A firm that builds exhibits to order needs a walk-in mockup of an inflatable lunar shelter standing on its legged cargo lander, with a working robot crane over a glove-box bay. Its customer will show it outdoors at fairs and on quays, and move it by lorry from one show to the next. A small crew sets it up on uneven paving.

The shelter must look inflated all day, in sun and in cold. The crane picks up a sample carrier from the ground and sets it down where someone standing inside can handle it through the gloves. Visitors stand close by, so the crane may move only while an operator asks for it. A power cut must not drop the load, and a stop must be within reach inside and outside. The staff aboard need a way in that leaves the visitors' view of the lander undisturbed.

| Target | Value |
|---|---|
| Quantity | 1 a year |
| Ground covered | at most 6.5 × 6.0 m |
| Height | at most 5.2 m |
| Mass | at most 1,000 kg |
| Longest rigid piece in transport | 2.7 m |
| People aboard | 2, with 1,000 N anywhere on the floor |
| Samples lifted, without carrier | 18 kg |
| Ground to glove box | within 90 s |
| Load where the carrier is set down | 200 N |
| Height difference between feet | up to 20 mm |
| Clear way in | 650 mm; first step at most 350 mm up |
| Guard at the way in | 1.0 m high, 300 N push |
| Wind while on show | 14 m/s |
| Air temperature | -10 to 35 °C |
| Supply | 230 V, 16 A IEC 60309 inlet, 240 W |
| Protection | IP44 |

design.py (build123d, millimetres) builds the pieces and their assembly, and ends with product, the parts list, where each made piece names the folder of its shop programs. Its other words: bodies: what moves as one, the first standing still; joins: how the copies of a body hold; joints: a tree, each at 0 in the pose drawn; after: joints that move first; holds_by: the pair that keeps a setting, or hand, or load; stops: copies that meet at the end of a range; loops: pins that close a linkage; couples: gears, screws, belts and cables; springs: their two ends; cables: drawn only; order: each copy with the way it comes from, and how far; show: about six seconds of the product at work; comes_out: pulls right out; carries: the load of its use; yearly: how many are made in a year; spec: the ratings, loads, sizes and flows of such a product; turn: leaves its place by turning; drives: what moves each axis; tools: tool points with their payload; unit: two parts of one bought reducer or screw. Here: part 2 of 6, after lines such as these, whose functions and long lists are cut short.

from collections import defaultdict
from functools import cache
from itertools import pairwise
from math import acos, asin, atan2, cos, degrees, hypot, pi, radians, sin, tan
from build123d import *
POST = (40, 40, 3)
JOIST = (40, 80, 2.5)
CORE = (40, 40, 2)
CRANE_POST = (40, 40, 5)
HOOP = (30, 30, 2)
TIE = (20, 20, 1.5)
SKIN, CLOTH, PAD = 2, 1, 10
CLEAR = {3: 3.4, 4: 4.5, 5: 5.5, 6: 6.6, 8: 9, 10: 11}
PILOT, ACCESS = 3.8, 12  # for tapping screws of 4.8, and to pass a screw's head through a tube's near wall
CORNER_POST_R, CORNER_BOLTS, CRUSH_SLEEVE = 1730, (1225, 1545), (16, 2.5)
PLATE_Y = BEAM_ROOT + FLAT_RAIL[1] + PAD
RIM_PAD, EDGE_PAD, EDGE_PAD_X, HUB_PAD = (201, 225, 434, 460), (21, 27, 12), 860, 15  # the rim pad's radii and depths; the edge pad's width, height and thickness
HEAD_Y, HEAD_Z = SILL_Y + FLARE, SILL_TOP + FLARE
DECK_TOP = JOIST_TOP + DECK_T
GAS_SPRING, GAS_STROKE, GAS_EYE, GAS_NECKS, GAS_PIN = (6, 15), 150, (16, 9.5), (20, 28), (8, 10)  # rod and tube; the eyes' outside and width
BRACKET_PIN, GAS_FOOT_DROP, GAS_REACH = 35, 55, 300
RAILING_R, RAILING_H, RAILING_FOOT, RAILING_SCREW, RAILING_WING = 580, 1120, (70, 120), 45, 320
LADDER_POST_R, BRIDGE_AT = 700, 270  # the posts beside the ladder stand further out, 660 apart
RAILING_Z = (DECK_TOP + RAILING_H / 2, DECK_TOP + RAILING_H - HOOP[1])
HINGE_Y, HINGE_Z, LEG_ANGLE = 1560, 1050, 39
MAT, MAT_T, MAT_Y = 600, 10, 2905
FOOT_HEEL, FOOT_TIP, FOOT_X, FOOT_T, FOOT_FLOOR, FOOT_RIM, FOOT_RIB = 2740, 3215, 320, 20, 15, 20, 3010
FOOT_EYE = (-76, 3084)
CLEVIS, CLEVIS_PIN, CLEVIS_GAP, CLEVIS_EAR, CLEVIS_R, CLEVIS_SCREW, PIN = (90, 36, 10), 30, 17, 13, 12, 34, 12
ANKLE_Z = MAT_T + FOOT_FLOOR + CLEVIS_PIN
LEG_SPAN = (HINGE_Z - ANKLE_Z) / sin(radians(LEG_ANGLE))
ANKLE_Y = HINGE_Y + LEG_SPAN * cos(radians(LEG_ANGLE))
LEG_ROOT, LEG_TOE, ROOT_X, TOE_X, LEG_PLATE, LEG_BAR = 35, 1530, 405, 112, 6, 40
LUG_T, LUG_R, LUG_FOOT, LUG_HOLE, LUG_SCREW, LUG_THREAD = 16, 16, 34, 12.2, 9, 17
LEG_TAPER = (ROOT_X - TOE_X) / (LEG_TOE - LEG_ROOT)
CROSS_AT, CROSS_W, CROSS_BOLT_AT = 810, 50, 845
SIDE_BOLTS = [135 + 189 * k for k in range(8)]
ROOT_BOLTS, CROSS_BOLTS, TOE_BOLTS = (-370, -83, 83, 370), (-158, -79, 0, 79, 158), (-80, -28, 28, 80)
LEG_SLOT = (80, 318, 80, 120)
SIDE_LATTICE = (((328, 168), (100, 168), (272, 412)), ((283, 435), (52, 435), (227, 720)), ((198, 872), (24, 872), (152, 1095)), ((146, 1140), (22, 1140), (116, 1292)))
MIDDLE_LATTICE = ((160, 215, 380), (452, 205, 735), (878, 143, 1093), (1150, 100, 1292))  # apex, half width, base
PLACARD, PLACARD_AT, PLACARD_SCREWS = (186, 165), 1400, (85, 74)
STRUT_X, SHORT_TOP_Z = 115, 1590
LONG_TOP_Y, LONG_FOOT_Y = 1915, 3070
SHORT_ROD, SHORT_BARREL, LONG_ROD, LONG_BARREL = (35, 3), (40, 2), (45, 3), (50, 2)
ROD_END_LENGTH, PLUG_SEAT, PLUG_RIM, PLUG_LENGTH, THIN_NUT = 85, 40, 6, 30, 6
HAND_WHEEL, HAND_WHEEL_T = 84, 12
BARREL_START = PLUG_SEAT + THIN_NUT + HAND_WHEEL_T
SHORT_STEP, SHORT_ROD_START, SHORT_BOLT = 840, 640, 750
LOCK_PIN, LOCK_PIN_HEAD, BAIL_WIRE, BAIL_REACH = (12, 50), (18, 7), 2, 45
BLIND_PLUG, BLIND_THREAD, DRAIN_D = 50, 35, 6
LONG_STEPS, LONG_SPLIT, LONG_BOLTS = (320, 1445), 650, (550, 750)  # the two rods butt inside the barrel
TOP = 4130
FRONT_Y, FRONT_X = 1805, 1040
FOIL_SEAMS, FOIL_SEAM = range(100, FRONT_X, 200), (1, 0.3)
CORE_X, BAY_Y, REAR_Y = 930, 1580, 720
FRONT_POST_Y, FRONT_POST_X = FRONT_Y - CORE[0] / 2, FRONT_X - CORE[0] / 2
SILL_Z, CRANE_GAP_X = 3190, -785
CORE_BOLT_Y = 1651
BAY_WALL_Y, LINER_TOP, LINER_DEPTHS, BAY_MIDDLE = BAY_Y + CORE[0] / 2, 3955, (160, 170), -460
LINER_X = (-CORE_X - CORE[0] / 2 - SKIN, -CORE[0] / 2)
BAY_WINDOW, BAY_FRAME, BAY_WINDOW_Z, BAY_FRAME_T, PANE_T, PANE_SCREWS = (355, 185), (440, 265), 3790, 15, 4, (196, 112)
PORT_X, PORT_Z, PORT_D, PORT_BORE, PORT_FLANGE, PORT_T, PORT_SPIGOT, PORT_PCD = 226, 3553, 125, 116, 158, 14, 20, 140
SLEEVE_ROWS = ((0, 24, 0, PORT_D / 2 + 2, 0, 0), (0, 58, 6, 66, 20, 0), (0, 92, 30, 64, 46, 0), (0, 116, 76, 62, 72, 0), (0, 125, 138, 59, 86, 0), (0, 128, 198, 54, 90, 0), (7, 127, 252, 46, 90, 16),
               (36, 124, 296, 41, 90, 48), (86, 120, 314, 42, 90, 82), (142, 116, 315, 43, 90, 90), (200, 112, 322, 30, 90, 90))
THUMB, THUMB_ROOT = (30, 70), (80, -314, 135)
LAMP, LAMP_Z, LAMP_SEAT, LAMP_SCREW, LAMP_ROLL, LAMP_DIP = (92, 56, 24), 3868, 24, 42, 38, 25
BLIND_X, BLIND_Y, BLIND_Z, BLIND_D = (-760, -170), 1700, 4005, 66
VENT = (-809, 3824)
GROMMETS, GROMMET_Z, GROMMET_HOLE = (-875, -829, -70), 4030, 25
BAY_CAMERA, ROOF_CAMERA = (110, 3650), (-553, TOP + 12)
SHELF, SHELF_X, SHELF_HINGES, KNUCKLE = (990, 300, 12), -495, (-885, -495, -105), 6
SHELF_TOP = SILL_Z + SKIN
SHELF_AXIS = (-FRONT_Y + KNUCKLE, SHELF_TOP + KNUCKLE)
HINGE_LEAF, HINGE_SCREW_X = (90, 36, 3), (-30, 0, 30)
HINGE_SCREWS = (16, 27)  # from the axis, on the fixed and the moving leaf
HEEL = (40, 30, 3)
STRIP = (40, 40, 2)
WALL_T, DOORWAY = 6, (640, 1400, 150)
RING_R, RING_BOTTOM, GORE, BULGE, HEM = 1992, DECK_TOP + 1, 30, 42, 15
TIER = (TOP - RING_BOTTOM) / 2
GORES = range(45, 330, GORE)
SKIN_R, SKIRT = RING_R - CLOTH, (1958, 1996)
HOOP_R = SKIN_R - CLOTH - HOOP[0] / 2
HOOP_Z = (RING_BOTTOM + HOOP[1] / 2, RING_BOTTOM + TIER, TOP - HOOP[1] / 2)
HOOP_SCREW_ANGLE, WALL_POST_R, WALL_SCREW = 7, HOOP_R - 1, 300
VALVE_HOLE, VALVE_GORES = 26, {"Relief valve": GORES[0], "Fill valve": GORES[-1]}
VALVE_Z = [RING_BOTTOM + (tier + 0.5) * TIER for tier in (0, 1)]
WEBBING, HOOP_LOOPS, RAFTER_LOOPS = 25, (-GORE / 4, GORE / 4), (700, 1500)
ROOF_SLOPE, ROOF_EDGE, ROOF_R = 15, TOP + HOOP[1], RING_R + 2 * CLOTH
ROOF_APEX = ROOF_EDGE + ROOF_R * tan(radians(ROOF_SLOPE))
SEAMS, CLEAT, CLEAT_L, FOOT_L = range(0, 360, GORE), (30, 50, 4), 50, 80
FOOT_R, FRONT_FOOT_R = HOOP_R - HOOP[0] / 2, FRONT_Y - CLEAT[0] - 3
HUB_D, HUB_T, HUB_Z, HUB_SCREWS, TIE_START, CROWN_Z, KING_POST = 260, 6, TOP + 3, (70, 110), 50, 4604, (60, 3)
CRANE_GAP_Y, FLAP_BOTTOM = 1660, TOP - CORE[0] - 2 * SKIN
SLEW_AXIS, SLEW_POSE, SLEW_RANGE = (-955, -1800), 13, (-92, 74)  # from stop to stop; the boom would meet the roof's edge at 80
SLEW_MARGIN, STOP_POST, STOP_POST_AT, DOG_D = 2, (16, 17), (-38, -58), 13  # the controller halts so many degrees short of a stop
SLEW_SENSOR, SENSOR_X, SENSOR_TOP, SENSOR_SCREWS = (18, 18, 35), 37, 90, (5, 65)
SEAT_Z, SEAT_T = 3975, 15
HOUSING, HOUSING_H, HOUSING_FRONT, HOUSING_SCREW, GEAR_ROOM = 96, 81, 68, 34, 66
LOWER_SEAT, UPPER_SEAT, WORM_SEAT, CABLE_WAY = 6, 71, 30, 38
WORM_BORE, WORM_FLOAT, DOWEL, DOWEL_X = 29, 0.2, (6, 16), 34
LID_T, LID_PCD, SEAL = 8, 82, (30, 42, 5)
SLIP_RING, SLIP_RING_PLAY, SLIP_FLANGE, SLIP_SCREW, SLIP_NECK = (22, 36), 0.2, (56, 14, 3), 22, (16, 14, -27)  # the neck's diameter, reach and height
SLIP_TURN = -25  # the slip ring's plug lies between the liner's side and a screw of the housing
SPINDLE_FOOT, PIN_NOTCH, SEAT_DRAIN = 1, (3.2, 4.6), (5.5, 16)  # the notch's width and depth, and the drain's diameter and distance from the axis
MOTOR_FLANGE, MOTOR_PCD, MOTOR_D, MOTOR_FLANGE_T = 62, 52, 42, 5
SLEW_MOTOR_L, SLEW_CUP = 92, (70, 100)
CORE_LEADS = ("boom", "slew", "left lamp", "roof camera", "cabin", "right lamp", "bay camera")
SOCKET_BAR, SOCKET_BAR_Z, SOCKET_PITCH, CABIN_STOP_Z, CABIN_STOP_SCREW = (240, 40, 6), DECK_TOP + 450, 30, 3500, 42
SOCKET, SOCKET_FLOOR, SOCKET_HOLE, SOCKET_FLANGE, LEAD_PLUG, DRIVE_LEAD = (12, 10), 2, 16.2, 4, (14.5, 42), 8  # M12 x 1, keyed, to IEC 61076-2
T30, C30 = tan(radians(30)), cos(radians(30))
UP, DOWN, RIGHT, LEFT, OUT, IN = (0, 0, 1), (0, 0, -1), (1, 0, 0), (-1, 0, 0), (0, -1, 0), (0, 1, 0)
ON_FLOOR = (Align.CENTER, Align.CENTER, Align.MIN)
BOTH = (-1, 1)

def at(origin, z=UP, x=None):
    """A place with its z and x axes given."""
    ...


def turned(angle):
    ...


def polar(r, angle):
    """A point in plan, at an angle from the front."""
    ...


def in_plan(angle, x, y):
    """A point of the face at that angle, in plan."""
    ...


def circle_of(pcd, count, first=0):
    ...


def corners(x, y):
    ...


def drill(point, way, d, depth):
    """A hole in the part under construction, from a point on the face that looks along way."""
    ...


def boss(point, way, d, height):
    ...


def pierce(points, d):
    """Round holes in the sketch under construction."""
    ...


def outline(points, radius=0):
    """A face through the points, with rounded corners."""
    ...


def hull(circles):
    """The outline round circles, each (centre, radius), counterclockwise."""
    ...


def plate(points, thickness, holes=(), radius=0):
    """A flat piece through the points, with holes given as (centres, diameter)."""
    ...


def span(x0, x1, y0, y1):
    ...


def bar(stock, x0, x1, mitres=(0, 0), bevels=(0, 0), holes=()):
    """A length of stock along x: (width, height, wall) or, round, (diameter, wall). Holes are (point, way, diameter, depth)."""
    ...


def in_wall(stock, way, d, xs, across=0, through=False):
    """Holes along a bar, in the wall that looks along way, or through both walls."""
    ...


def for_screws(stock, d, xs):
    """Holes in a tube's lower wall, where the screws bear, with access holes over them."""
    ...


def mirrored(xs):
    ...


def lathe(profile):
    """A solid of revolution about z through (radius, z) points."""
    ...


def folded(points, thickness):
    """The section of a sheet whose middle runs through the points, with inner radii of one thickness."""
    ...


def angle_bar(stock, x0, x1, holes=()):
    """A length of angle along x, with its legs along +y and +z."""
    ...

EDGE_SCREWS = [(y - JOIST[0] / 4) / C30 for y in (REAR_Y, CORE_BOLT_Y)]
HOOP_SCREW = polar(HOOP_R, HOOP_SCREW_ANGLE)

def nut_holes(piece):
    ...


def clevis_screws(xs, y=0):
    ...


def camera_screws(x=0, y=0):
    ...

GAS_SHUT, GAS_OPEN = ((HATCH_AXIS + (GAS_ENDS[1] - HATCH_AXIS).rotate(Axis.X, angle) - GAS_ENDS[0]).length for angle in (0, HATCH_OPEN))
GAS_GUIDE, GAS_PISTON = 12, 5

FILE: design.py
def bracket_screws(place, z=0):
    return [tuple((place * Pos(x, y, z)).position) for x, y in cleat_screws(CLEAT_L)]


def make_spring_bracket():
    with BuildPart() as part:
        add(angle_bar(CLEAT, -CLEAT_L / 2, CLEAT_L / 2, cleat_screws(CLEAT_L)))
        drill((0, 0, BRACKET_PIN), OUT, 6.2, CLEAT[2])
    return part.part


def gas_eye(x):
    """An eye of the gas spring, in the part under construction."""
    boss((x, -GAS_EYE[1] / 2, 0), IN, *GAS_EYE)
    drill((x, -GAS_EYE[1] / 2, 0), OUT, GAS_PIN[0] + 0.1, GAS_EYE[1])


def make_gas_spring():
    """The tube, along x from the rod's eye, with the hatch shut."""
    mouth, floor = GAS_SHUT - GAS_OPEN + GAS_STROKE + GAS_NECKS[0], GAS_SHUT - GAS_NECKS[1]
    with BuildPart() as part:
        boss((mouth, 0, 0), RIGHT, GAS_SPRING[1], floor - mouth)
        boss((floor, 0, 0), RIGHT, 8, GAS_NECKS[1])
        gas_eye(GAS_SHUT)
        drill((mouth, 0, 0), LEFT, GAS_SPRING[0] + 0.1, GAS_GUIDE)
        drill((mouth + GAS_GUIDE, 0, 0), LEFT, GAS_SPRING[1] - 2, GAS_STROKE + GAS_PISTON + 2)
    return part.part


def make_gas_spring_rod():
    piston = GAS_NECKS[0] + GAS_STROKE + GAS_GUIDE
    with BuildPart() as part:
        boss((0, 0, 0), RIGHT, 8, GAS_NECKS[0])
        boss((0, 0, 0), RIGHT, GAS_SPRING[0], piston)
        boss((piston, 0, 0), RIGHT, GAS_SPRING[1] - 2.1, GAS_PISTON)
        gas_eye(0)
    return part.part


# A guard of two posts, with top rail, knee rail and a wing toward the open hatch, stands on each side of the opening; the posts beside the ladder are its handholds.
RAILING_RUN = (RAILING_R - LADDER_POST_R / 2, LADDER_POST_R * C30 - CORE[0])  # of a guard's rails, across and along the way in


def railing_screws():
    return corners(JOIST[0] / 2, RAILING_SCREW)


def make_guard_foot():
    x, y = (size / 2 for size in RAILING_FOOT)
    return plate(span(-x, x, -y, y), PAD, [(railing_screws(), CLEAR[6])], 10)


def make_guard_post():
    return bar(CRANE_POST, DECK_TOP + PAD, DECK_TOP + RAILING_H)


def make_guard_rail():
    lean = degrees(atan2(*RAILING_RUN))
    return bar(HOOP, 0, hypot(*RAILING_RUN), (lean, lean))


def make_wing_rail():
    """The hole takes the bridge rail's screw; in the knee rails it stays empty"""
    return bar(HOOP, CORE[0] / 2, RAILING_WING - HOOP[0] / 2, bevels=(0, 45), holes=in_wall(HOOP, UP, CLEAR[6], [BRIDGE_AT], through=True))


def make_bridge_rail():
    """It joins the two guards above the open hatch"""
    half = RAILING_R + HOOP[0] / 2
    return bar(HOOP, -half, half, holes=in_wall(HOOP, UP, CLEAR[6], mirrored([RAILING_R]), through=True))


def make_wing_end():
    return bar(HOOP, *RAILING_Z, bevels=(-45, 45))


def make_post_cap():
    with BuildPart() as part:
        Box(*CORE[:2], 4, align=ON_FLOOR)
        chamfer(part.edges().group_by(Axis.Z)[-1], 2)
        Box(CRANE_POST[0] - 2 * CRANE_POST[2], CRANE_POST[1] - 2 * CRANE_POST[2], 14, align=(Align.CENTER, Align.CENTER, Align.MAX))
    return part.part


# ================= Legs =================
def leg_half(s):
    """Half the leg's width at s from the hinge."""
    return ROOT_X - (s - LEG_ROOT) * LEG_TAPER


LEG_LEAN = degrees(atan2(LEG_TAPER, 1))
LEG_RAIL_HALF = POST[0] / 2 / cos(radians(LEG_LEAN))


def leg_bolts():
    rows = ((ROOT_BOLTS, LEG_ROOT + LEG_BAR / 2), (CROSS_BOLTS, CROSS_BOLT_AT), (TOE_BOLTS, LEG_TOE - LEG_BAR / 2))
    return [(side * (leg_half(s) - LEG_RAIL_HALF), s) for s in SIDE_BOLTS for side in BOTH] + [(x, s) for xs, s in rows for x in xs]


def make_leg_plate(tapped=()):
    with BuildPart() as part:
        with BuildSketch():
            add(outline([(-ROOT_X, LEG_ROOT), (ROOT_X, LEG_ROOT), (TOE_X, LEG_TOE), (-TOE_X, LEG_TOE)], 3))
            for side in BOTH:
                add(outline([(side * x, s) for x, s in span(*LEG_SLOT)], 12), mode=Mode.SUBTRACT)
                for k, triangle in enumerate(SIDE_LATTICE):
                    add(outline([(side * x, s) for x, s in triangle], 14 if k < 2 else 8), mode=Mode.SUBTRACT)
            for k, (apex, half, base) in enumerate(MIDDLE_LATTICE):
                foot = [(half, base), (-half, base)] if k != 1 else [(half, base), (half - 15, CROSS_AT), (15 - half, CROSS_AT), (-half, base)]
                add(outline([(0, apex), *foot], 10 if k < 2 else 7), mode=Mode.SUBTRACT)
            pierce(leg_bolts(), CLEAR[10])
            if tapped:
                pierce(tapped, 4)
        extrude(amount=LEG_PLATE)
    return part.part


def placard_screws():
    return [(x, PLACARD_AT + s) for x, s in corners(*PLACARD_SCREWS)]


def make_front_leg_plate():
    return make_leg_plate(placard_screws())


def along_rail(s):
    return (s - LEG_ROOT - LEG_BAR) / cos(radians(LEG_LEAN))


def make_leg_rail():
    return bar(POST, 0, along_rail(LEG_TOE - LEG_BAR), (LEG_LEAN, LEG_LEAN), holes=in_wall(POST, UP, CRUSH_SLEEVE[0], map(along_rail, SIDE_BOLTS), through=True))


def leg_bar(width, half, holes):
    return bar((width, LEG_BAR, 0), -half, half, (LEG_LEAN, -LEG_LEAN), holes=holes)


def make_root_bar():
    stock = (LEG_BAR, LEG_BAR, 0)
    return leg_bar(LEG_BAR, leg_half(LEG_ROOT + LEG_BAR / 2), in_wall(stock, UP, CLEAR[10], ROOT_BOLTS, through=True))


def make_cross_bar():
    middle = CROSS_AT + CROSS_W / 2
    holes = in_wall((CROSS_W, LEG_BAR, 0), UP, CLEAR[10], CROSS_BOLTS, CROSS_BOLT_AT - middle, True)
    holes += [((x, -CROSS_W / 2, 0), OUT, 8, 16) for x, _ in clevis_screws(mirrored([STRUT_X]))]
    return leg_bar(CROSS_W, leg_half(middle) - 2 * LEG_RAIL_HALF - 0.5, holes)


def make_toe_bar():
    stock = (LEG_BAR, LEG_BAR, 0)
    lug_screws = [hole for side in BOTH for hole in in_wall(stock, IN, CLEAR[8], [0], side * LUG_SCREW, True)]
    return leg_bar(LEG_BAR, leg_half(LEG_TOE - LEG_BAR / 2), in_wall(stock, UP, CLEAR[10], TOE_BOLTS, through=True) + lug_screws)


def leg_lug(reach, screws=()):
    """A tongue that stands on a bar of the leg and lies in a clevis; x runs from its pin to the bar."""
    with BuildPart() as part:
        with BuildSketch():
            add(hull([((reach, -LUG_FOOT / 2), 0), ((reach, LUG_FOOT / 2), 0), ((0, 0), LUG_R)]))
            pierce([(0, 0)], LUG_HOLE)
        extrude(amount=LUG_T)
        for y in screws:
            drill((reach, y, LUG_T / 2), RIGHT, 8, LUG_THREAD)
    return part.part


def make_root_lug():
    return leg_lug(LEG_ROOT)


def make_ankle_lug():
    return leg_lug(LEG_SPAN - LEG_TOE, mirrored([LUG_SCREW]))


def make_placard():
    return plate(span(-PLACARD[0] / 2, PLACARD[0] / 2, -PLACARD[1] / 2, PLACARD[1] / 2), SKIN, [(corners(*PLACARD_SCREWS), CLEAR[4])], 4)


def make_clevis():
    """The pin lies along x; it passes the +x ear and screws into the other."""
    with BuildPart() as part:
        Box(*CLEVIS, align=ON_FLOOR)
        with BuildSketch(Plane.YZ) as ear:
            Rectangle(CLEVIS[1], CLEVIS_PIN + CLEVIS[1] / 2, align=(Align.CENTER, Align.MIN))
            fillet(ear.vertices().group_by(Axis.Y)[-1], CLEVIS_R)
        extrude(amount=CLEVIS_GAP / 2 + CLEVIS_EAR, both=True)
        with Locations((0, 0, CLEVIS[2])):
            Box(CLEVIS_GAP, CLEVIS[1], 2 * CLEVIS_PIN, align=ON_FLOOR, mode=Mode.SUBTRACT)
        for side, d in zip(BOTH, (10, PIN)):
            drill((side * CLEVIS_SCREW, 0, CLEVIS[2]), UP, CLEAR[8], CLEVIS[2])
            drill((side * (CLEVIS_GAP / 2 + CLEVIS_EAR), 0, CLEVIS_PIN), (side, 0, 0), d, CLEVIS_EAR)
    return part.part


def make_rod_end():
    """M12 to ISO 12240-4, with a long shank along +z; the eye lies about x."""
    with BuildPart() as part:
        boss((-6, 0, 0), RIGHT, 32, 12)
        boss((-8, 0, 0), RIGHT, 19, 16)
        boss((0, 0, 12), UP, 11.9, 13)
        boss((0, 0, 25), UP, 12, ROD_END_LENGTH - 25)
        drill((8, 0, 0), RIGHT, PIN, 16)
    return part.part


def make_foot_pad():
    triangle = [(-FOOT_X, -FOOT_HEEL), (0, -FOOT_TIP), (FOOT_X, -FOOT_HEEL)]
    with BuildPart() as part:
        extrude(outline(triangle, 8), amount=FOOT_T)
        with BuildSketch(Plane.XY.offset(FOOT_T)) as pockets:
            add(outline(triangle))
            offset(amount=-FOOT_RIM)
            with Locations((0, -FOOT_RIB)):
                Rectangle(2 * FOOT_X, 8, mode=Mode.SUBTRACT)
            fillet(pockets.vertices(), 9)
        extrude(amount=FOOT_FLOOR - FOOT_T, mode=Mode.SUBTRACT)
        for x, y in clevis_screws([0], -ANKLE_Y) + clevis_screws([0], -LONG_FOOT_Y):
            drill((x, y, FOOT_FLOOR), UP, 8, FOOT_FLOOR)
        drill((FOOT_EYE[0], -FOOT_EYE[1], FOOT_T), UP, 6, FOOT_T)
    return part.part


def make_mat():
    return plate(span(-MAT / 2, MAT / 2, -MAT / 2, MAT / 2), MAT_T, radius=3)


def make_eye_bolt():
    with BuildPart() as part:
        boss((0, 0, -13), UP, 6, 13)
        boss((0, 0, 0), UP, 17, 6)
        with Locations(at((0, 0, 17), OUT)):
            Torus(11.5, 3.2)
    return part.part


# Struts lie along x from their lower pin. The upper rod end has a left-hand thread: one turn of the pinned strut sets its length by 3.5, and so levels the lander.
LEG = at((0, -HINGE_Y, HINGE_Z), (0, -sin(radians(LEG_ANGLE)), cos(radians(LEG_ANGLE))), LEFT)
SHORT_PINS = ((LEG * Pos(0, CROSS_AT - CLEVIS_PIN)).position, Vector(0, -PLATE_Y - CLEVIS_PIN, SHORT_TOP_Z))
LONG_PINS = (Vector(0, -LONG_FOOT_Y, ANKLE_Z), Vector(0, -LONG_TOP_Y, HEAD_Z - PAD - CLEVIS_PIN))
SHORT_LENGTH, LONG_LENGTH = ((b - a).length for a, b in (SHORT_PINS, LONG_PINS))
TUBE_END = PLUG_SEAT + PLUG_RIM


def strut_tube(stock, x0, x1, bolts, floor=None, d=8.2):
    """Rain runs into a strut at its sliding joint. Four drains lie level with the lower plug's face, so that one is lowest however the strut is turned"""
    drains = [hole for way in (UP, OUT) if floor for hole in in_wall(stock, way, DRAIN_D, [floor + DRAIN_D / 2 - 1], through=True)]
    return bar(stock, x0, x1, holes=in_wall(stock, UP, d, bolts, through=True) + drains)


def make_short_barrel():
    return strut_tube(SHORT_BARREL, BARREL_START + PLUG_RIM, SHORT_STEP, [SHORT_BOLT], BARREL_START + BLIND_PLUG, LOCK_PIN[0] + 0.2)


def make_short_rod():
    return strut_tube(SHORT_ROD, SHORT_ROD_START, SHORT_LENGTH - TUBE_END, [SHORT_BOLT], d=LOCK_PIN[0] + 0.2)


def make_long_foot_rod():
    return strut_tube(LONG_ROD, TUBE_END, LONG_SPLIT, LONG_BOLTS[:1], PLUG_SEAT + PLUG_LENGTH)


def make_long_barrel():
    return strut_tube(LONG_BARREL, *LONG_STEPS, LONG_BOLTS)


def make_long_head_rod():
    return strut_tube(LONG_ROD, LONG_SPLIT, LONG_LENGTH - TUBE_END, LONG_BOLTS[1:])


def plug(stock, length=PLUG_LENGTH, blind=None):
    """Closes a strut's tube and takes the rod end's M12, which is set in with sealing paste."""
    rim, spigot = stock[0] / 2, stock[0] / 2 - stock[1] - 0.15
    inside = [(0, length), (0, blind), (6, blind)] if blind else [(6, length)]
    return lathe([(6, 0), (rim - 1, 0), (rim, 1), (rim, PLUG_RIM), (spigot, PLUG_RIM), (spigot, length - 1), (spigot - 1, length), *inside])


def make_short_barrel_plug():
    """Tapped blind, so that no water reaches the thread"""
    return plug(SHORT_BARREL, BLIND_PLUG, BLIND_THREAD)


def make_short_rod_plug():
    return plug(SHORT_ROD)


def make_long_foot_plug():
    return plug(LONG_ROD)


def make_long_head_plug():
    return plug(LONG_ROD)


def make_lock_pin():
    """Its head bears in z = 0."""
    r, length, (head, top) = LOCK_PIN[0] / 2, LOCK_PIN[1], LOCK_PIN_HEAD
    return lathe([(0, -length), (r - 1, -length), (r, 1 - length), (r, 0), (head / 2, 0), (head / 2, top - 1), (head / 2 - 1, top), (0, top)])


def make_pin_bail():
    """It swings on the lock pin's head, and its eye is sprung over the tip."""
    near, far, eye = LOCK_PIN_HEAD[1] / 2, -SHORT_BARREL[0] - BAIL_WIRE / 2 - 0.5, (LOCK_PIN[0] + BAIL_WIRE) / 2 + 0.02
    with BuildPart() as part:
        with BuildLine():
            FilletPolyline((LOCK_PIN_HEAD[0] / 2, 0, near), (BAIL_REACH, 0, near), (BAIL_REACH, 0, far), (eye, 0, far), radius=2 * BAIL_WIRE)
        with BuildSketch(Plane.YZ.offset(LOCK_PIN_HEAD[0] / 2)):
            with Locations((0, near)):
                Circle(BAIL_WIRE / 2)
        sweep()
        with Locations((0, 0, far)):
            Torus(eye, BAIL_WIRE / 2 + 0.02)
    return part.part


def make_hand_wheel():
    """Locks a short strut once its length is set."""
    with BuildPart() as part:
        with BuildSketch() as wheel:
            Circle(HAND_WHEEL / 2)
            pierce(circle_of(HAND_WHEEL + 10, 8), 24)
            fillet(wheel.vertices(), 4)
            pierce([(0, 0)], 12)
        extrude(amount=HAND_WHEEL_T)
    return part.part


# ================= Core and gold front =================
HALF_CORE = CORE[0] / 2
CORE_BOLT_X = EDGE_SCREWS[0] / 2 - JOIST[0] / 2 * C30


def make_core_post():
    return bar(CORE, DECK_TOP, TOP)


def make_crane_post():
    return bar(CRANE_POST, DECK_TOP, SEAT_Z - SEAT_T, holes=in_wall(CRANE_POST, UP, PILOT, [LAMP_Z - LAMP_SCREW]))


def make_seat_post():
    """Takes the tail of the crane's seat, the socket bar and the cabin's stop button"""
    return bar(CRANE_POST, DECK_TOP, TOP, holes=in_wall(CRANE_POST, DOWN, PILOT, [CABIN_STOP_Z + z for z in mirrored([CABIN_STOP_SCREW])]))


SOCKET_X = {lead: HALF_CORE - CORE_X + SOCKET_PITCH * (k + 1) for k, lead in enumerate(CORE_LEADS)}


def make_socket_bar():
    """All leads of the core part here, so that it lifts off the deck for transport"""
    length, width, thickness = SOCKET_BAR
    return plate(span(HALF_CORE - CORE_X, HALF_CORE - CORE_X + length, -width / 2, width / 2), thickness, [([(x, 0) for x in SOCKET_X.values()], SOCKET_HOLE)])


def make_middle_post():
    return bar(CORE, DECK_TOP, TOP, holes=in_wall(CORE, UP, PILOT, [LAMP_Z - LAMP_SCREW]))


def make_front_rail():
    return bar(CORE, HALF_CORE, FRONT_POST_X - HALF_CORE)


def cleat_screws(length):
    """In the lying leg of a roof cleat or foot."""
    return [(x, (CLEAT[0] + CLEAT[2]) / 2) for x in mirrored([length / 2 - 10])]


def foot_r(seam):
    """Where the truss under a roof seam ends: on the wall, or at the front on the core."""
    return FOOT_R if seam % 360 else FRONT_FOOT_R


def foot_screws(seam):
    return [in_plan(seam, x, -y - foot_r(seam)) for x, y in cleat_screws(FOOT_L)]


def under_foot(side):
    """The pilot for the front truss's foot in the rail on that side of the middle post."""
    x, y = foot_screws(0)[side > 0]
    return in_wall(CORE, UP, PILOT, [x], y + FRONT_POST_Y)


def make_top_rail():
    return bar(CORE, HALF_CORE, FRONT_POST_X - HALF_CORE, holes=under_foot(1))


def hinge_screws(reach):
    return [(x + step, reach) for x in SHELF_HINGES for step in HINGE_SCREW_X]


def make_bay_sill():
    return bar(CORE, HALF_CORE - FRONT_POST_X, -HALF_CORE, holes=nut_holes("Bay sill"))


def make_bay_head():
    return bar(CORE, CRANE_GAP_X, -HALF_CORE, holes=under_foot(-1))


def make_cross_rail():
    return bar(CORE, HALF_CORE, CORE_X - HALF_CORE)


def make_cross_foot():
    return bar(CORE, HALF_CORE, CORE_X - HALF_CORE, holes=for_screws(CORE, CLEAR[6], [CORE_BOLT_X]))


def make_depth_rail():
    return bar(CORE, REAR_Y + HALF_CORE, BAY_Y - HALF_CORE)


def make_core_stub():
    return bar(CORE, BAY_WALL_Y, FRONT_Y - CORE[0], holes=for_screws(CORE, CLEAR[6], [CORE_BOLT_Y]))


def make_airlock_wall():
    rear, notch, low, high = REAR_Y - HALF_CORE, CORE[0] + 2, DECK_TOP + 2, TOP - 2
    return plate([(rear + notch, low), (BAY_WALL_Y - 2, low), (BAY_WALL_Y - 2, high), (rear + notch, high), (rear + notch, high - notch), (rear, high - notch), (rear, low + notch), (rear + notch, low + notch)], WALL_T)


def make_airlock_bulkhead():
    with BuildPart() as part:
        with BuildSketch():
            add(outline(span(-HALF_CORE, CORE_X + HALF_CORE, DECK_TOP + 2, TOP - 2)))
            with Locations((CORE_X / 2, (DECK_TOP + TOP) / 2)):
                RectangleRounded(*DOORWAY, mode=Mode.SUBTRACT)
        extrude(amount=WALL_T)
    return part.part


GOLD_SEAM = SHELF_TOP - SHELF[2] - 2


def make_lower_gold_panel():
    with BuildPart() as part:
        add(plate(span(1, FRONT_X, RING_BOTTOM, GOLD_SEAM), SKIN))
        with BuildSketch(Plane.XY.offset(SKIN)):
            with Locations(*[(x, (RING_BOTTOM + GOLD_SEAM) / 2) for x in FOIL_SEAMS]):
                Rectangle(FOIL_SEAM[0], GOLD_SEAM - RING_BOTTOM)
        extrude(amount=-FOIL_SEAM[1], mode=Mode.SUBTRACT)
    return part.part


def make_upper_gold_panel():
    return plate(span(HALF_CORE - 14, FRONT_X, GOLD_SEAM + 2, TOP), SKIN)


def make_edge_strip():
    """An angle over the edge of the gold front."""
    return angle_bar(STRIP, 0, GOLD_SEAM - RING_BOTTOM - 2)


# A closer shuts each corner between the wall's end and the core. Its web lies on the wall's end, with x along the radius and y upward
CLOSER_BEND = (FRONT_Y - CORE[0] - SKIN / 2 - SKIN / 4) / C30
CLOSER_LIP = FRONT_X - CLOSER_BEND / 2 + SKIN / 2 * C30
CLOSER_KNEE, CLOSER_TAIL, CLOSER_CUT = SKIN - 2 * LINER_X[0] + SKIN * C30, 90, RING_R + 3


def closer_line(side):
    """The middle of the sheet: a lip behind the core's corner post, the web, and on the left a tail along the bay's side."""
    lip = [(CLOSER_BEND + CLOSER_LIP / 2, SKIN / 2 - CLOSER_LIP * C30), (CLOSER_BEND, SKIN / 2)]
    rest = [(SKIRT[0], SKIN / 2)] if side > 0 else [(CLOSER_KNEE, SKIN / 2), (CLOSER_KNEE - CLOSER_TAIL * C30, (SKIN - CLOSER_TAIL) / 2)]
    return [(side * r, z) for r, z in lip + rest]


def wall_screws(side):
    """The heights at which the wall post on that side of a joint is screwed to its neighbour."""
    return [(low + high) / 2 - side * WALL_SCREW for low, high in pairwise(HOOP_Z)]


def closer(side):
    with BuildPart() as part:
        with BuildSketch(Plane.XZ.offset(-TOP)):
            add(folded(closer_line(side), SKIN))
        extrude(amount=TOP - DECK_TOP)
        for z in wall_screws(side):
            drill((side * WALL_POST_R, z, SKIN), UP, PILOT, SKIN)
        if side < 0:
            extrude(outline(span(-CLOSER_CUT - 100, -CLOSER_CUT, SEAT_Z, TOP)), amount=50, both=True, mode=Mode.SUBTRACT)
    return part.part


def make_left_closer():
    """It is cut back above the crane's seat, where the table turns."""
    return closer(-1)


def make_right_closer():
    return closer(1)


def port_screws():
    return [(BAY_MIDDLE + side * PORT_X + x, PORT_Z + z) for side in BOTH for x, z in circle_of(PORT_PCD, 3, 90)]


def pane_screws():
    return [(BAY_MIDDLE + x, BAY_WINDOW_Z + z) for x, z in corners(*PANE_SCREWS)]


def window_opening():
    """The clear opening, with its corners cut off."""
    with BuildSketch() as sketch:
        Rectangle(*BAY_WINDOW)
        chamfer(sketch.vertices(), 18)
    return sketch.sketch


def liner_cuts():
    """The openings in the bay's back wall."""
    with BuildSketch() as sketch:
        with Locations((BAY_MIDDLE, BAY_WINDOW_Z)):
            add(window_opening())
        for points, d in (([(BAY_MIDDLE + side * PORT_X, PORT_Z) for side in BOTH], PORT_BORE), (port_screws() + pane_screws(), CLEAR[5]), ([VENT], 40)):
            with Locations(*points):
                Circle(d / 2)
    return sketch.sketch


def bay_camera_screws():
    """Height, and depth from the back wall, in the liner's right side."""
    return [(BAY_CAMERA[1] + up, BAY_CAMERA[0] + out) for out, up in camera_screws()]


def make_bay_liner():
    """The bay's back wall with both its sides folded forward."""
    left, right = LINER_X[0] + SKIN / 2, LINER_X[1] - SKIN / 2
    with BuildPart() as part:
        with BuildSketch(Plane.XZ.offset(-LINER_TOP)):
            add(folded([(left, LINER_DEPTHS[0]), (left, SKIN / 2), (right, SKIN / 2), (right, LINER_DEPTHS[1])], SKIN))
        extrude(amount=LINER_TOP - SHELF_TOP)
        extrude(liner_cuts(), amount=SKIN, mode=Mode.SUBTRACT)
        for z, depth in bay_camera_screws():
            drill((LINER_X[1], z, depth), RIGHT, PILOT, SKIN)
    return part.part


def make_bay_floor():
    """On the left it runs up to the closer."""
    screws = hinge_screws(SHELF_AXIS[0] + HINGE_SCREWS[0])
    left, back = CORE[0] - FRONT_X + 1, -BAY_WALL_Y - 1
    points = [(left, -FRONT_Y), (-HALF_CORE - 1, -FRONT_Y), (-HALF_CORE - 1, back), (LINER_X[0], back), *((x, x / T30 - 2 * SKIN - 1) for x in (LINER_X[0], left))]
    return plate(points, SKIN, [(screws, CLEAR[5])])


BLIND_SCREWS = [(BLIND_X[0] - 8, -BLIND_Y), (BLIND_X[1] + 8, -BLIND_Y)]

def make_bay_ceiling():
    return plate(span(CRANE_GAP_X, -HALF_CORE - 1, -FRONT_Y, -BAY_Y + HALF_CORE), SKIN, [(BLIND_SCREWS, CLEAR[5])])


HEADER_TOP = TOP - CORE[0] - SKIN - 1


def make_bay_header():
    """It stands on the liner, and is notched for the tail of the crane's seat."""
    tail = HALF_CORE - CORE_X + 2
    points = [(LINER_X[0], SEAT_Z + 2), (tail, SEAT_Z + 2), (tail, LINER_TOP), (HALF_CORE, LINER_TOP), (HALF_CORE, HEADER_TOP), (LINER_X[0], HEADER_TOP)]
    return plate(points, SKIN, [([(x, GROMMET_Z) for x in GROMMETS], GROMMET_HOLE)])


def make_bay_end():
    """Shuts the bay's right side above the liner."""
    return plate(span(BAY_WALL_Y + SKIN, FRONT_Y - 1, LINER_TOP, HEADER_TOP), SKIN)


def make_grommet():
    hole = GROMMET_HOLE / 2
    return lathe([(hole - 3, -3), (hole + 2, -3), (hole + 2, 0), (hole, 0), (hole, SKIN), (hole + 4, SKIN), (hole + 4, SKIN + 3), (hole - 3, SKIN + 3)])


def make_window_frame():
    with BuildPart() as part:
        with BuildSketch():
            RectangleRounded(*BAY_FRAME, 6)
            add(window_opening(), mode=Mode.SUBTRACT)
        extrude(amount=BAY_FRAME_T)
        for x, y in corners(*PANE_SCREWS):
            drill((x, y, 0), DOWN, 5, 9)
    return part.part


def make_window_pane():
    x, y = (size + 14 for size in PANE_SCREWS)
    return plate(span(-x, x, -y, y), PANE_T, [(corners(*PANE_SCREWS), 7)], 10)


def make_port_ring():
    bore, spigot, flange, top = PORT_BORE / 2, PORT_D / 2, PORT_FLANGE / 2, PORT_T + PORT_SPIGOT
    with BuildPart() as part:
        add(lathe([(bore, 0), (flange, 0), (flange, PORT_T - 2), (flange - 2, PORT_T), (spigot, PORT_T), (spigot, top - 1), (spigot - 1, top), (bore, top)]))
        for x, y in circle_of(PORT_PCD, 3, 90):
            drill((x, y, 0), DOWN, PILOT, PORT_T - 2)
    return part.part


def thumb(r):
    with BuildPart() as part:
        Cylinder(r, THUMB[1] - THUMB[0] / 2 + r, align=ON_FLOOR)
        fillet(part.edges().sort_by(Axis.Z)[-1], r - 3)
    return part.part


def sleeve_body(wall):
    with BuildPart() as part:
        for k, (aside, out, down, r, tilt, swing) in enumerate(SLEEVE_ROWS):
            short = wall * (k == len(SLEEVE_ROWS) - 1)
            with BuildSketch(Pos(aside - short, -down, out) * turned(swing) * Rot(tilt, 0, 0)):
                Circle(r - wall)
        loft()
        Cylinder(SLEEVE_ROWS[0][3] - wall, SLEEVE_ROWS[0][1], align=ON_FLOOR)
        with Locations(at(THUMB_ROOT, (1, 0, 1))):
            add(thumb(THUMB[0] / 2 - wall))
    return part.part


def make_sleeve():
    """A glove-box sleeve with its mitten and band clamp, for a port of 125; it hangs along -y. It is 550 long, and a landed grab stands 414 and 428 from the two ports."""
    cuff = SLEEVE_ROWS[0][3]
    with BuildPart() as part:
        add(sleeve_body(0))
        boss((0, 0, 4), UP, 2 * cuff + 2, 12)
        boss((-12, -cuff - 4, 10), RIGHT, 10, 24)
        add(sleeve_body(2), mode=Mode.SUBTRACT)
    return part.part


def make_vent_cap():
    with BuildPart() as part:
        Cylinder(28, 8, align=ON_FLOOR)
        chamfer(part.edges().sort_by(Axis.Z)[-1], 3)
        boss((0, 0, 0), DOWN, 39.6, 6)
        for x, y in circle_of(20, 3, 90):
            drill((x, y, 8), UP, 9, 14)
    return part.part


def make_lamp():
    """Its tapped end lies in x = 0; it shines along -y."""
    with BuildPart() as part:
        with BuildSketch(Plane.XZ):
            with Locations((LAMP[0] / 2, 0)):
                RectangleRounded(*LAMP[:2], 9)
        extrude(amount=LAMP[2] / 2, both=True)
        drill((0, 0, 0), LEFT, 5, 10)
    return part.part


def make_lamp_bracket():
    along, normal = Vector(-sin(radians(LAMP_ROLL)), cos(radians(LAMP_ROLL))), Vector(cos(radians(LAMP_ROLL)), sin(radians(LAMP_ROLL)))
    seat = Vector(LAMP_SEAT, 0)
    foot = seat - along * 22
    tab = [seat + along * 10, foot, foot - normal * 6, seat + along * 10 - normal * 6]
    with BuildPart() as part:
        with BuildSketch(Plane.XZ):
            add(outline(span(0, 5, -54, -24)))
            add(outline([(0, -30), (foot.X - 3, -30), (foot.X, foot.Y), (foot.X - 6, foot.Y), (foot.X - 8, -24), (0, -24)]))
            add(outline([tuple(p)[:2] for p in tab]))
        extrude(amount=11, both=True)
        drill((5, 0, -LAMP_SCREW), RIGHT, CLEAR[5], 5)
        drill((seat.X, 0, seat.Y), (normal.X, 0, normal.Y), CLEAR[5], 6)
    return part.part


def make_roller_blind():
    length = BLIND_X[1] - BLIND_X[0]
    return lathe([(0, -8), (6, -8), (6, 0.2), (BLIND_D / 2, 0.2), (BLIND_D / 2, length - 0.2), (6, length - 0.2), (6, length + 8), (0, length + 8)])


BLIND_DROP = TOP - CORE[0] - SKIN - BLIND_Z


def make_blind_bracket():
    with BuildPart() as part:
        with BuildSketch():
            Circle(38)
            Rectangle(50, BLIND_DROP, align=(Align.CENTER, Align.MIN))
            pierce([(0, 0)], 12.2)
        extrude(amount=16)
        with BuildSketch(Plane.XY.offset(16)):
            Circle(30)
            Circle(12, mode=Mode.SUBTRACT)
        extrude(amount=-6, mode=Mode.SUBTRACT)
        drill((0, BLIND_DROP, 8), IN, PILOT, 19)
    return part.part


def make_roof_camera():
    with BuildPart() as part:
        Cylinder(21, 14, align=ON_FLOOR)
        with Locations((0, 0, 14)):
            Sphere(13)
    return part.part


def shelf_bolts():
    return hinge_screws(SHELF_AXIS[0] - HINGE_SCREWS[1])


def make_shelf():
    return plate(span(SHELF_X - SHELF[0] / 2, SHELF_X + SHELF[0] / 2, -FRONT_Y - SHELF[1], -FRONT_Y - SKIN), SHELF[2], [(shelf_bolts(), CLEAR[5])], 2)


def make_shelf_heel():
    """An angle under the open shelf's rear edge. It bears 46 below the hinges' axis, where the sill backs the gold panel."""
    return angle_bar(HEEL, SHELF_X - SHELF[0] / 2, SHELF_X + SHELF[0] / 2, [(x, -y - FRONT_Y - SKIN) for x, y in shelf_bolts()])


def hinge_leaf(side, knuckles):
    """One leaf of a friction hinge about x; side 1 lies behind the axis."""
    length, width, thickness = HINGE_LEAF
    with BuildPart() as part:
        with Locations((0, side * (width + KNUCKLE + 1) / 2, -KNUCKLE)):
            Box(length, width - KNUCKLE - 1, thickness, align=ON_FLOOR)
        for x0, x1 in knuckles:
            boss((x0, 0, 0), RIGHT, 2 * KNUCKLE - 0.4, x1 - x0)
            with Locations(((x0 + x1) / 2, side * (KNUCKLE + 1) / 2, -KNUCKLE + 0.3)):
                Box(x1 - x0, KNUCKLE + 1, thickness - 0.3, align=ON_FLOOR)
        if side > 0:
            boss((-length / 2, 0, 0), RIGHT, 5, length)
        else:
            drill((length / 2, 0, 0), RIGHT, 5, length)
        for x in HINGE_SCREW_X:
            drill((x, side * HINGE_SCREWS[side < 0], thickness - KNUCKLE), UP, CLEAR[5], thickness)
    return part.part


def make_fixed_leaf():
    return hinge_leaf(1, [(-45, -20.2), (20.2, 45)])


def make_moving_leaf():
    return hinge_leaf(-1, [(-20, 20)])


# ================= Fabric ring =================
# The wall is two air cushions, one over the other: 3 mbar between inner skin and cover bellies the cover and keeps it taut
# All cloth is coated polyester, which needs no hem; its edges butt, and the tapes that are welded over them are left out and listed as sewn
def make_wall_hoop():
    with BuildPart() as part:
        with BuildSketch(Plane((0, 0, 0), x_dir=(*polar(1, GORE), 0), z_dir=(*polar(1, GORE - 90), 0))):
            with Locations((HOOP_R, 0)):
                Rectangle(*HOOP[:2])
                Rectangle(HOOP[0] - 2 * HOOP[2], HOOP[1] - 2 * HOOP[2], mode=Mode.SUBTRACT)
        revolve(axis=-Axis.Z, revolution_arc=2 * GORE)
        for side in BOTH:
            drill((*polar(HOOP_R, side * HOOP_SCREW_ANGLE), HOOP[1] / 2), UP, CLEAR[6], HOOP[1])
            drill((*polar(HOOP_R, side * HOOP_SCREW_ANGLE), HOOP[1] / 2), UP, ACCESS, HOOP[2])
        for x, y in [point for seam in (GORE, 2 * GORE, 3 * GORE) for point in foot_screws(seam)][1:-1]:
            drill((*in_plan(-2 * GORE, x, y), HOOP[1] / 2), UP, PILOT, HOOP[2])
    return part.part


def wall_post(tier):
    """The two tiers' posts are equal in length; neighbours screw into each other, once each way."""
    z0, z1 = HOOP_Z[tier] + HOOP[1] / 2, HOOP_Z[tier + 1] - HOOP[1] / 2
    middle = (z0 + z1) / 2
    holes = for_screws(HOOP, CLEAR[5], [middle + WALL_SCREW]) + in_wall(HOOP, DOWN, PILOT, [middle - WALL_SCREW])
    return bar(HOOP, z0 - middle, z1 - middle, holes=[((x - middle, y, z), *rest) for (x, y, z), *rest in holes])


def make_lower_wall_post():
    return wall_post(0)


def make_upper_wall_post():
    return wall_post(1)


def cover_line(z, lift, width=GORE):
    """The cloth in plan at a height: it bellies between the hoops, dips at the upright seams and gathers toward the hems."""
    v = min(max((z - HEM) / (TIER - 2 * HEM), 0), 1)
    belly = sin(pi * v) ** 0.8 if 0 < v < 1 else 0
    points = []
    for k in range(31):
        u = k / 30
        gathers = 26 * sin(pi * u) * sin(2 * pi * (4 * u + 0.6 * sin(pi * u) ** 2 + 0.5 * v * (1 - 2 * u))) * (2 * v - 1) ** 2
        points.append(polar(RING_R + lift + belly * (BULGE - 12 * (2 * u - 1) ** 6 + gathers), width * (u - 0.5)))
    return points


def cover_section(z, pad):
    with BuildSketch(Plane.XY.offset(z)) as sketch:
        with BuildLine():
            inner = Spline(cover_line(z, 0, GORE + 0.01 if pad else GORE))
            if pad:
                Polyline(inner @ 1, ((inner @ 1).X, pad - RING_R), ((inner @ 0).X, pad - RING_R), inner @ 0)
            else:
                outer = Spline(cover_line(z, CLOTH))
                Line(inner @ 0, outer @ 0)
                Line(inner @ 1, outer @ 1)
        make_face()
    return sketch.sketch.face()


def cover_body(pad=0):
    """The cloth, or with pad the block of that depth over which it is shaped."""
    sections = [cover_section(HEM + (TIER - 2 * HEM) * k / 12, pad) for k in range(13)]
    with BuildPart() as part:
        loft(sections)
        extrude(sections[0], amount=HEM, dir=DOWN)
        extrude(sections[-1], amount=HEM, dir=UP)
    return part.part


def make_cover_panel():
    return cover_body()


def arc_band(inner, outer, degrees_wide):
    """A piece of a ring in plan, about -y."""
    with BuildSketch() as sketch:
        with BuildLine():
            near, far = (CenterArc((0, 0), r, -90 - degrees_wide / 2, degrees_wide) for r in (inner, outer))
            Line(near @ 0, far @ 0)
            Line(near @ 1, far @ 1)
        make_face()
    return sketch.sketch


def make_inner_skin(valves=()):  # drawn straight, though the air bellies it between the posts
    with BuildPart() as part:
        with BuildSketch(Plane.XY.offset(RING_BOTTOM)):
            add(arc_band(SKIN_R, RING_R, GORE))
        extrude(amount=TOP - RING_BOTTOM)
        for z in valves:
            drill((0, -RING_R - 1, z), OUT, VALVE_HOLE, 4)
    return part.part


def make_valve_skin():
    return make_inner_skin(VALVE_Z)


def make_cushion_end():
    """Shuts a cushion between inner skin and cover; x runs along the radius and y upward"""
    heights = [HEM + (TIER - 2 * HEM) * k / 12 for k in range(13)]
    with BuildPart() as part:
        with BuildSketch():
            with BuildLine():
                edge = Spline([(hypot(*cover_line(z, 0)[0]), z) for z in heights])
                Line(edge @ 1, edge @ 0)
            make_face()
        extrude(amount=CLOTH)
    return part.part


def make_skirt():
    """The cushions' foot: the lowest hoop clamps it to the deck"""
    with BuildPart() as part:
        with BuildSketch():
            add(arc_band(*SKIRT, 2 * GORE))
            pierce([(x, HOOP_SCREW[1]) for x in mirrored(HOOP_SCREW[:1])], CLEAR[6])
        extrude(amount=CLOTH)
    return part.part


def make_valve():
    return lathe([(6, -6), (VALVE_HOLE / 2 - 0.5, -6), (VALVE_HOLE / 2 - 0.5, 0), (32, 0), (32, 2), (16, 4), (16, 14), (8, 14), (8, 36), (6, 36)])


def make_webbing_loop():
    """Sewn to the cloth, and buckled round a hoop or rafter that lies along x"""
    return bar((HOOP[0] + 2 * CLOTH, HOOP[1] + 2 * CLOTH, CLOTH), -WEBBING / 2, WEBBING / 2)


# ================= Roof =================
# A half truss lies under each seam: a rafter and a tie, welded to a foot on the wall and to a cleat on the crown
FRONT_EDGE = FRONT_Y + SKIN + CLOTH


def seam_fall(seam):
    """How much a seam falls for each mm from the apex; all are equally high over their feet."""
    return tan(radians(ROOF_SLOPE)) * cos(radians(GORE / 2)) * FOOT_R / foot_r(seam)


def gore_plane(gore):
    """The underside of the gore whose middle lies at that angle, with its origin at the apex."""
    first, second = (Vector(*polar(1, seam), -seam_fall(seam)) for seam in (gore - GORE / 2, gore + GORE / 2))
    return Plane((0, 0, ROOF_APEX), x_dir=second.normalized() - first.normalized(), z_dir=first.cross(second))


def roof_z(x, y, gore):
    normal = gore_plane(gore).z_dir
    return ROOF_APEX - (x * normal.X + y * normal.Y) / normal.Z


def on_gore(gore, x, y):
    """A point in plan, laid into the slope of a gore."""
    return tuple(gore_plane(gore).to_local_coords(Vector(x, y, roof_z(x, y, gore))))[:2]


def rafter(seam):
    """Both its ends are cut plumb."""
    slope = degrees(atan2(seam_fall(seam), 1))
    return bar(HOOP, 0, (foot_r(seam) - HUB_D / 2) / cos(radians(slope)), bevels=(-slope, -slope))


def make_rafter():
    return rafter(GORE)


def make_front_rafter():
    return rafter(0)


def tie(seam):
    return bar(TIE, TIE_START, foot_r(seam), holes=for_screws(TIE, CLEAR[5], HUB_SCREWS))


def make_roof_tie():
    return tie(GORE)


def make_front_roof_tie():
    return tie(0)


def make_truss_foot():
    """Its two screws also splice the hoops of neighbouring wall frames."""
    return angle_bar(CLEAT, -FOOT_L / 2, FOOT_L / 2, cleat_screws(FOOT_L))


def make_truss_cleat():
    return angle_bar(CLEAT, -CLEAT_L / 2, CLEAT_L / 2, cleat_screws(CLEAT_L))


def hub_screws():
    return [polar(r, seam) for seam in SEAMS for r in HUB_SCREWS]


def crown_screws():
    return [in_plan(seam, x, y - HUB_D / 2) for seam in SEAMS for x, y in cleat_screws(CLEAT_L)]


def roof_disc(screws):
    with BuildPart() as part:
        with BuildSketch():
            Circle(HUB_D / 2)
            pierce(screws, 5)
            pierce([(0, 0)], 20)
        extrude(amount=HUB_T)
    return part.part


def make_roof_hub():
    return roof_disc(hub_screws())


def make_hub_pad():
    """It lies under the hub, and is hollow where the screws' ends stand out"""
    r, inner, outer = HUB_D / 2, HUB_SCREWS[0] - 6, HUB_SCREWS[1] + 6
    return lathe([(0, 0), (r, 0), (r, HUB_PAD), (outer, HUB_PAD), (outer, HUB_PAD - 4), (inner, HUB_PAD - 4), (inner, HUB_PAD), (0, HUB_PAD)])


def make_roof_crown():
    return roof_disc(crown_screws())


def make_king_post():
    return bar(KING_POST, HUB_Z, CROWN_Z - HUB_T)


def make_roof_gore():
    with BuildPart() as part:
        with BuildSketch():
            with BuildLine():
                rim = ThreePointArc(*(on_gore(GORES[0], *polar(ROOF_R, GORES[0] + a)) for a in (-GORE / 2, 0, GORE / 2)))
                Polyline(rim @ 1, (0, 0), rim @ 0)
            make_face()
        extrude(amount=CLOTH)
    return part.part


def front_gore(side, points):
    return plate([on_gore(side * GORE / 2, x, y) for x, y in points], CLOTH)


def make_right_front_gore():
    return front_gore(1, [(0, 0), (0, -FRONT_EDGE), (FRONT_EDGE * T30, -FRONT_EDGE)])


def make_left_front_gore():
    return front_gore(-1, [(0, 0), (0, -FRONT_EDGE), (CRANE_GAP_X, -FRONT_EDGE), (CRANE_GAP_X, -CRANE_GAP_Y), (-CRANE_GAP_Y * T30, -CRANE_GAP_Y)])


def make_valance():
    with BuildPart() as part:
        with BuildSketch(Plane.XY.offset(TOP - HEM)):
            add(arc_band(ROOF_R - CLOTH, ROOF_R, GORE))
        extrude(amount=100)
        split(bisect_by=Plane((0, 0, ROOF_APEX), z_dir=(0, -sin(radians(ROOF_SLOPE)), cos(radians(ROOF_SLOPE)))), keep=Keep.BOTTOM)
    return part.part


def make_front_valance():
    top = [(x, roof_z(x, -FRONT_EDGE, GORE / 2 if x >= 0 else -GORE / 2)) for x in (FRONT_X - STRIP[0], 0, CRANE_GAP_X)]
    return plate([(CRANE_GAP_X, TOP - HEM), (FRONT_X - STRIP[0], TOP - HEM), *top], CLOTH, [([ROOF_CAMERA], 8)])


def flap(ends, along):
    """Cloth that hangs from an edge of the crane's gap and sheds the rain into the bay; the ends are points in plan"""
    foot = [(abs(end[along]), FLAP_BOTTOM) for end in ends]
    return plate(foot + [(abs(end[along]), roof_z(*end, -GORE / 2)) for end in ends[::-1]], CLOTH)


def make_side_flap():
    return flap([(CRANE_GAP_X, -CRANE_GAP_Y), (CRANE_GAP_X, -FRONT_EDGE)], 1)


def make_back_flap():
    return flap([(CRANE_GAP_X, -CRANE_GAP_Y), (HOOP[0] * 0.7 - CRANE_GAP_Y * T30, -CRANE_GAP_Y)], 0)


# ================= Crane: slew drive, with z = 0 on the seat =================
HALF_HOUSING = HOUSING / 2
LID_TOP = HOUSING_H + LID_T
DOWELS, FAR_SEAT = [(x, 0) for x in mirrored([DOWEL_X])], WORM_SEAT + WORM_FLOAT
# Two cap screws under the table are its dogs: each meets the stop post at one end of the slew, as the other comes over the sensor
DOG_R, POST_BEARING = hypot(*STOP_POST_AT), degrees(atan2(STOP_POST_AT[0], -STOP_POST_AT[1]))
DOG_LEAD = 2 * degrees(asin((STOP_POST[0] + DOG_D) / 4 / DOG_R))
DOGS = [polar(DOG_R, 90 + POST_BEARING - side * DOG_LEAD - end) for side, end in zip(BOTH, SLEW_RANGE)]
SLEW_SOCKETS = [((SLEW_CUP[0] / 2 + 1, 0, z), RIGHT) for z in (58, 78)]  # the sensor's, and the one for power and bus
SLIP_SCREWS, SLIP_SOCKETS = [(x, 0) for x in mirrored([SLIP_SCREW])], [((0, *SLIP_NECK[1:]), IN)]


def make_crane_seat():
    """Its middle hole centres the slip ring, and the small one in front drains the room under the spindle"""
    x, y = SLEW_AXIS
    post_x, post_y = -FRONT_X - x, -FRONT_Y - y
    arm = (-CORE_X - HALF_CORE - x, -CORE_X + HALF_CORE - x, -BAY_WALL_Y - y)
    points = [(post_x, post_y), (-HALF_HOUSING, -HALF_HOUSING), (HALF_HOUSING, -HALF_HOUSING), (HALF_HOUSING, HALF_HOUSING), (arm[1], arm[2]), (arm[0], arm[2]), (0, 56), (-40, 50), (-HALF_HOUSING, post_y + CORE[0]), (post_x, post_y + CORE[0])]
    holes = [(corners(HOUSING_SCREW, HOUSING_SCREW), CLEAR[8]), ([(0, 0)], SLIP_RING[0]), (DOWELS, DOWEL[0]),
             ([in_plan(SLIP_TURN, *screw) for screw in SLIP_SCREWS], 5), ([(0, -SEAT_DRAIN[1])], SEAT_DRAIN[0])]
    return plate(points, SEAT_T, holes)


def motor_screws():
    return circle_of(MOTOR_PCD, 4, 45)


def sensor_screws():
    return [(SENSOR_X + x, HALF_HOUSING, SENSOR_SCREWS[1]) for x in mirrored(SENSOR_SCREWS[:1])]
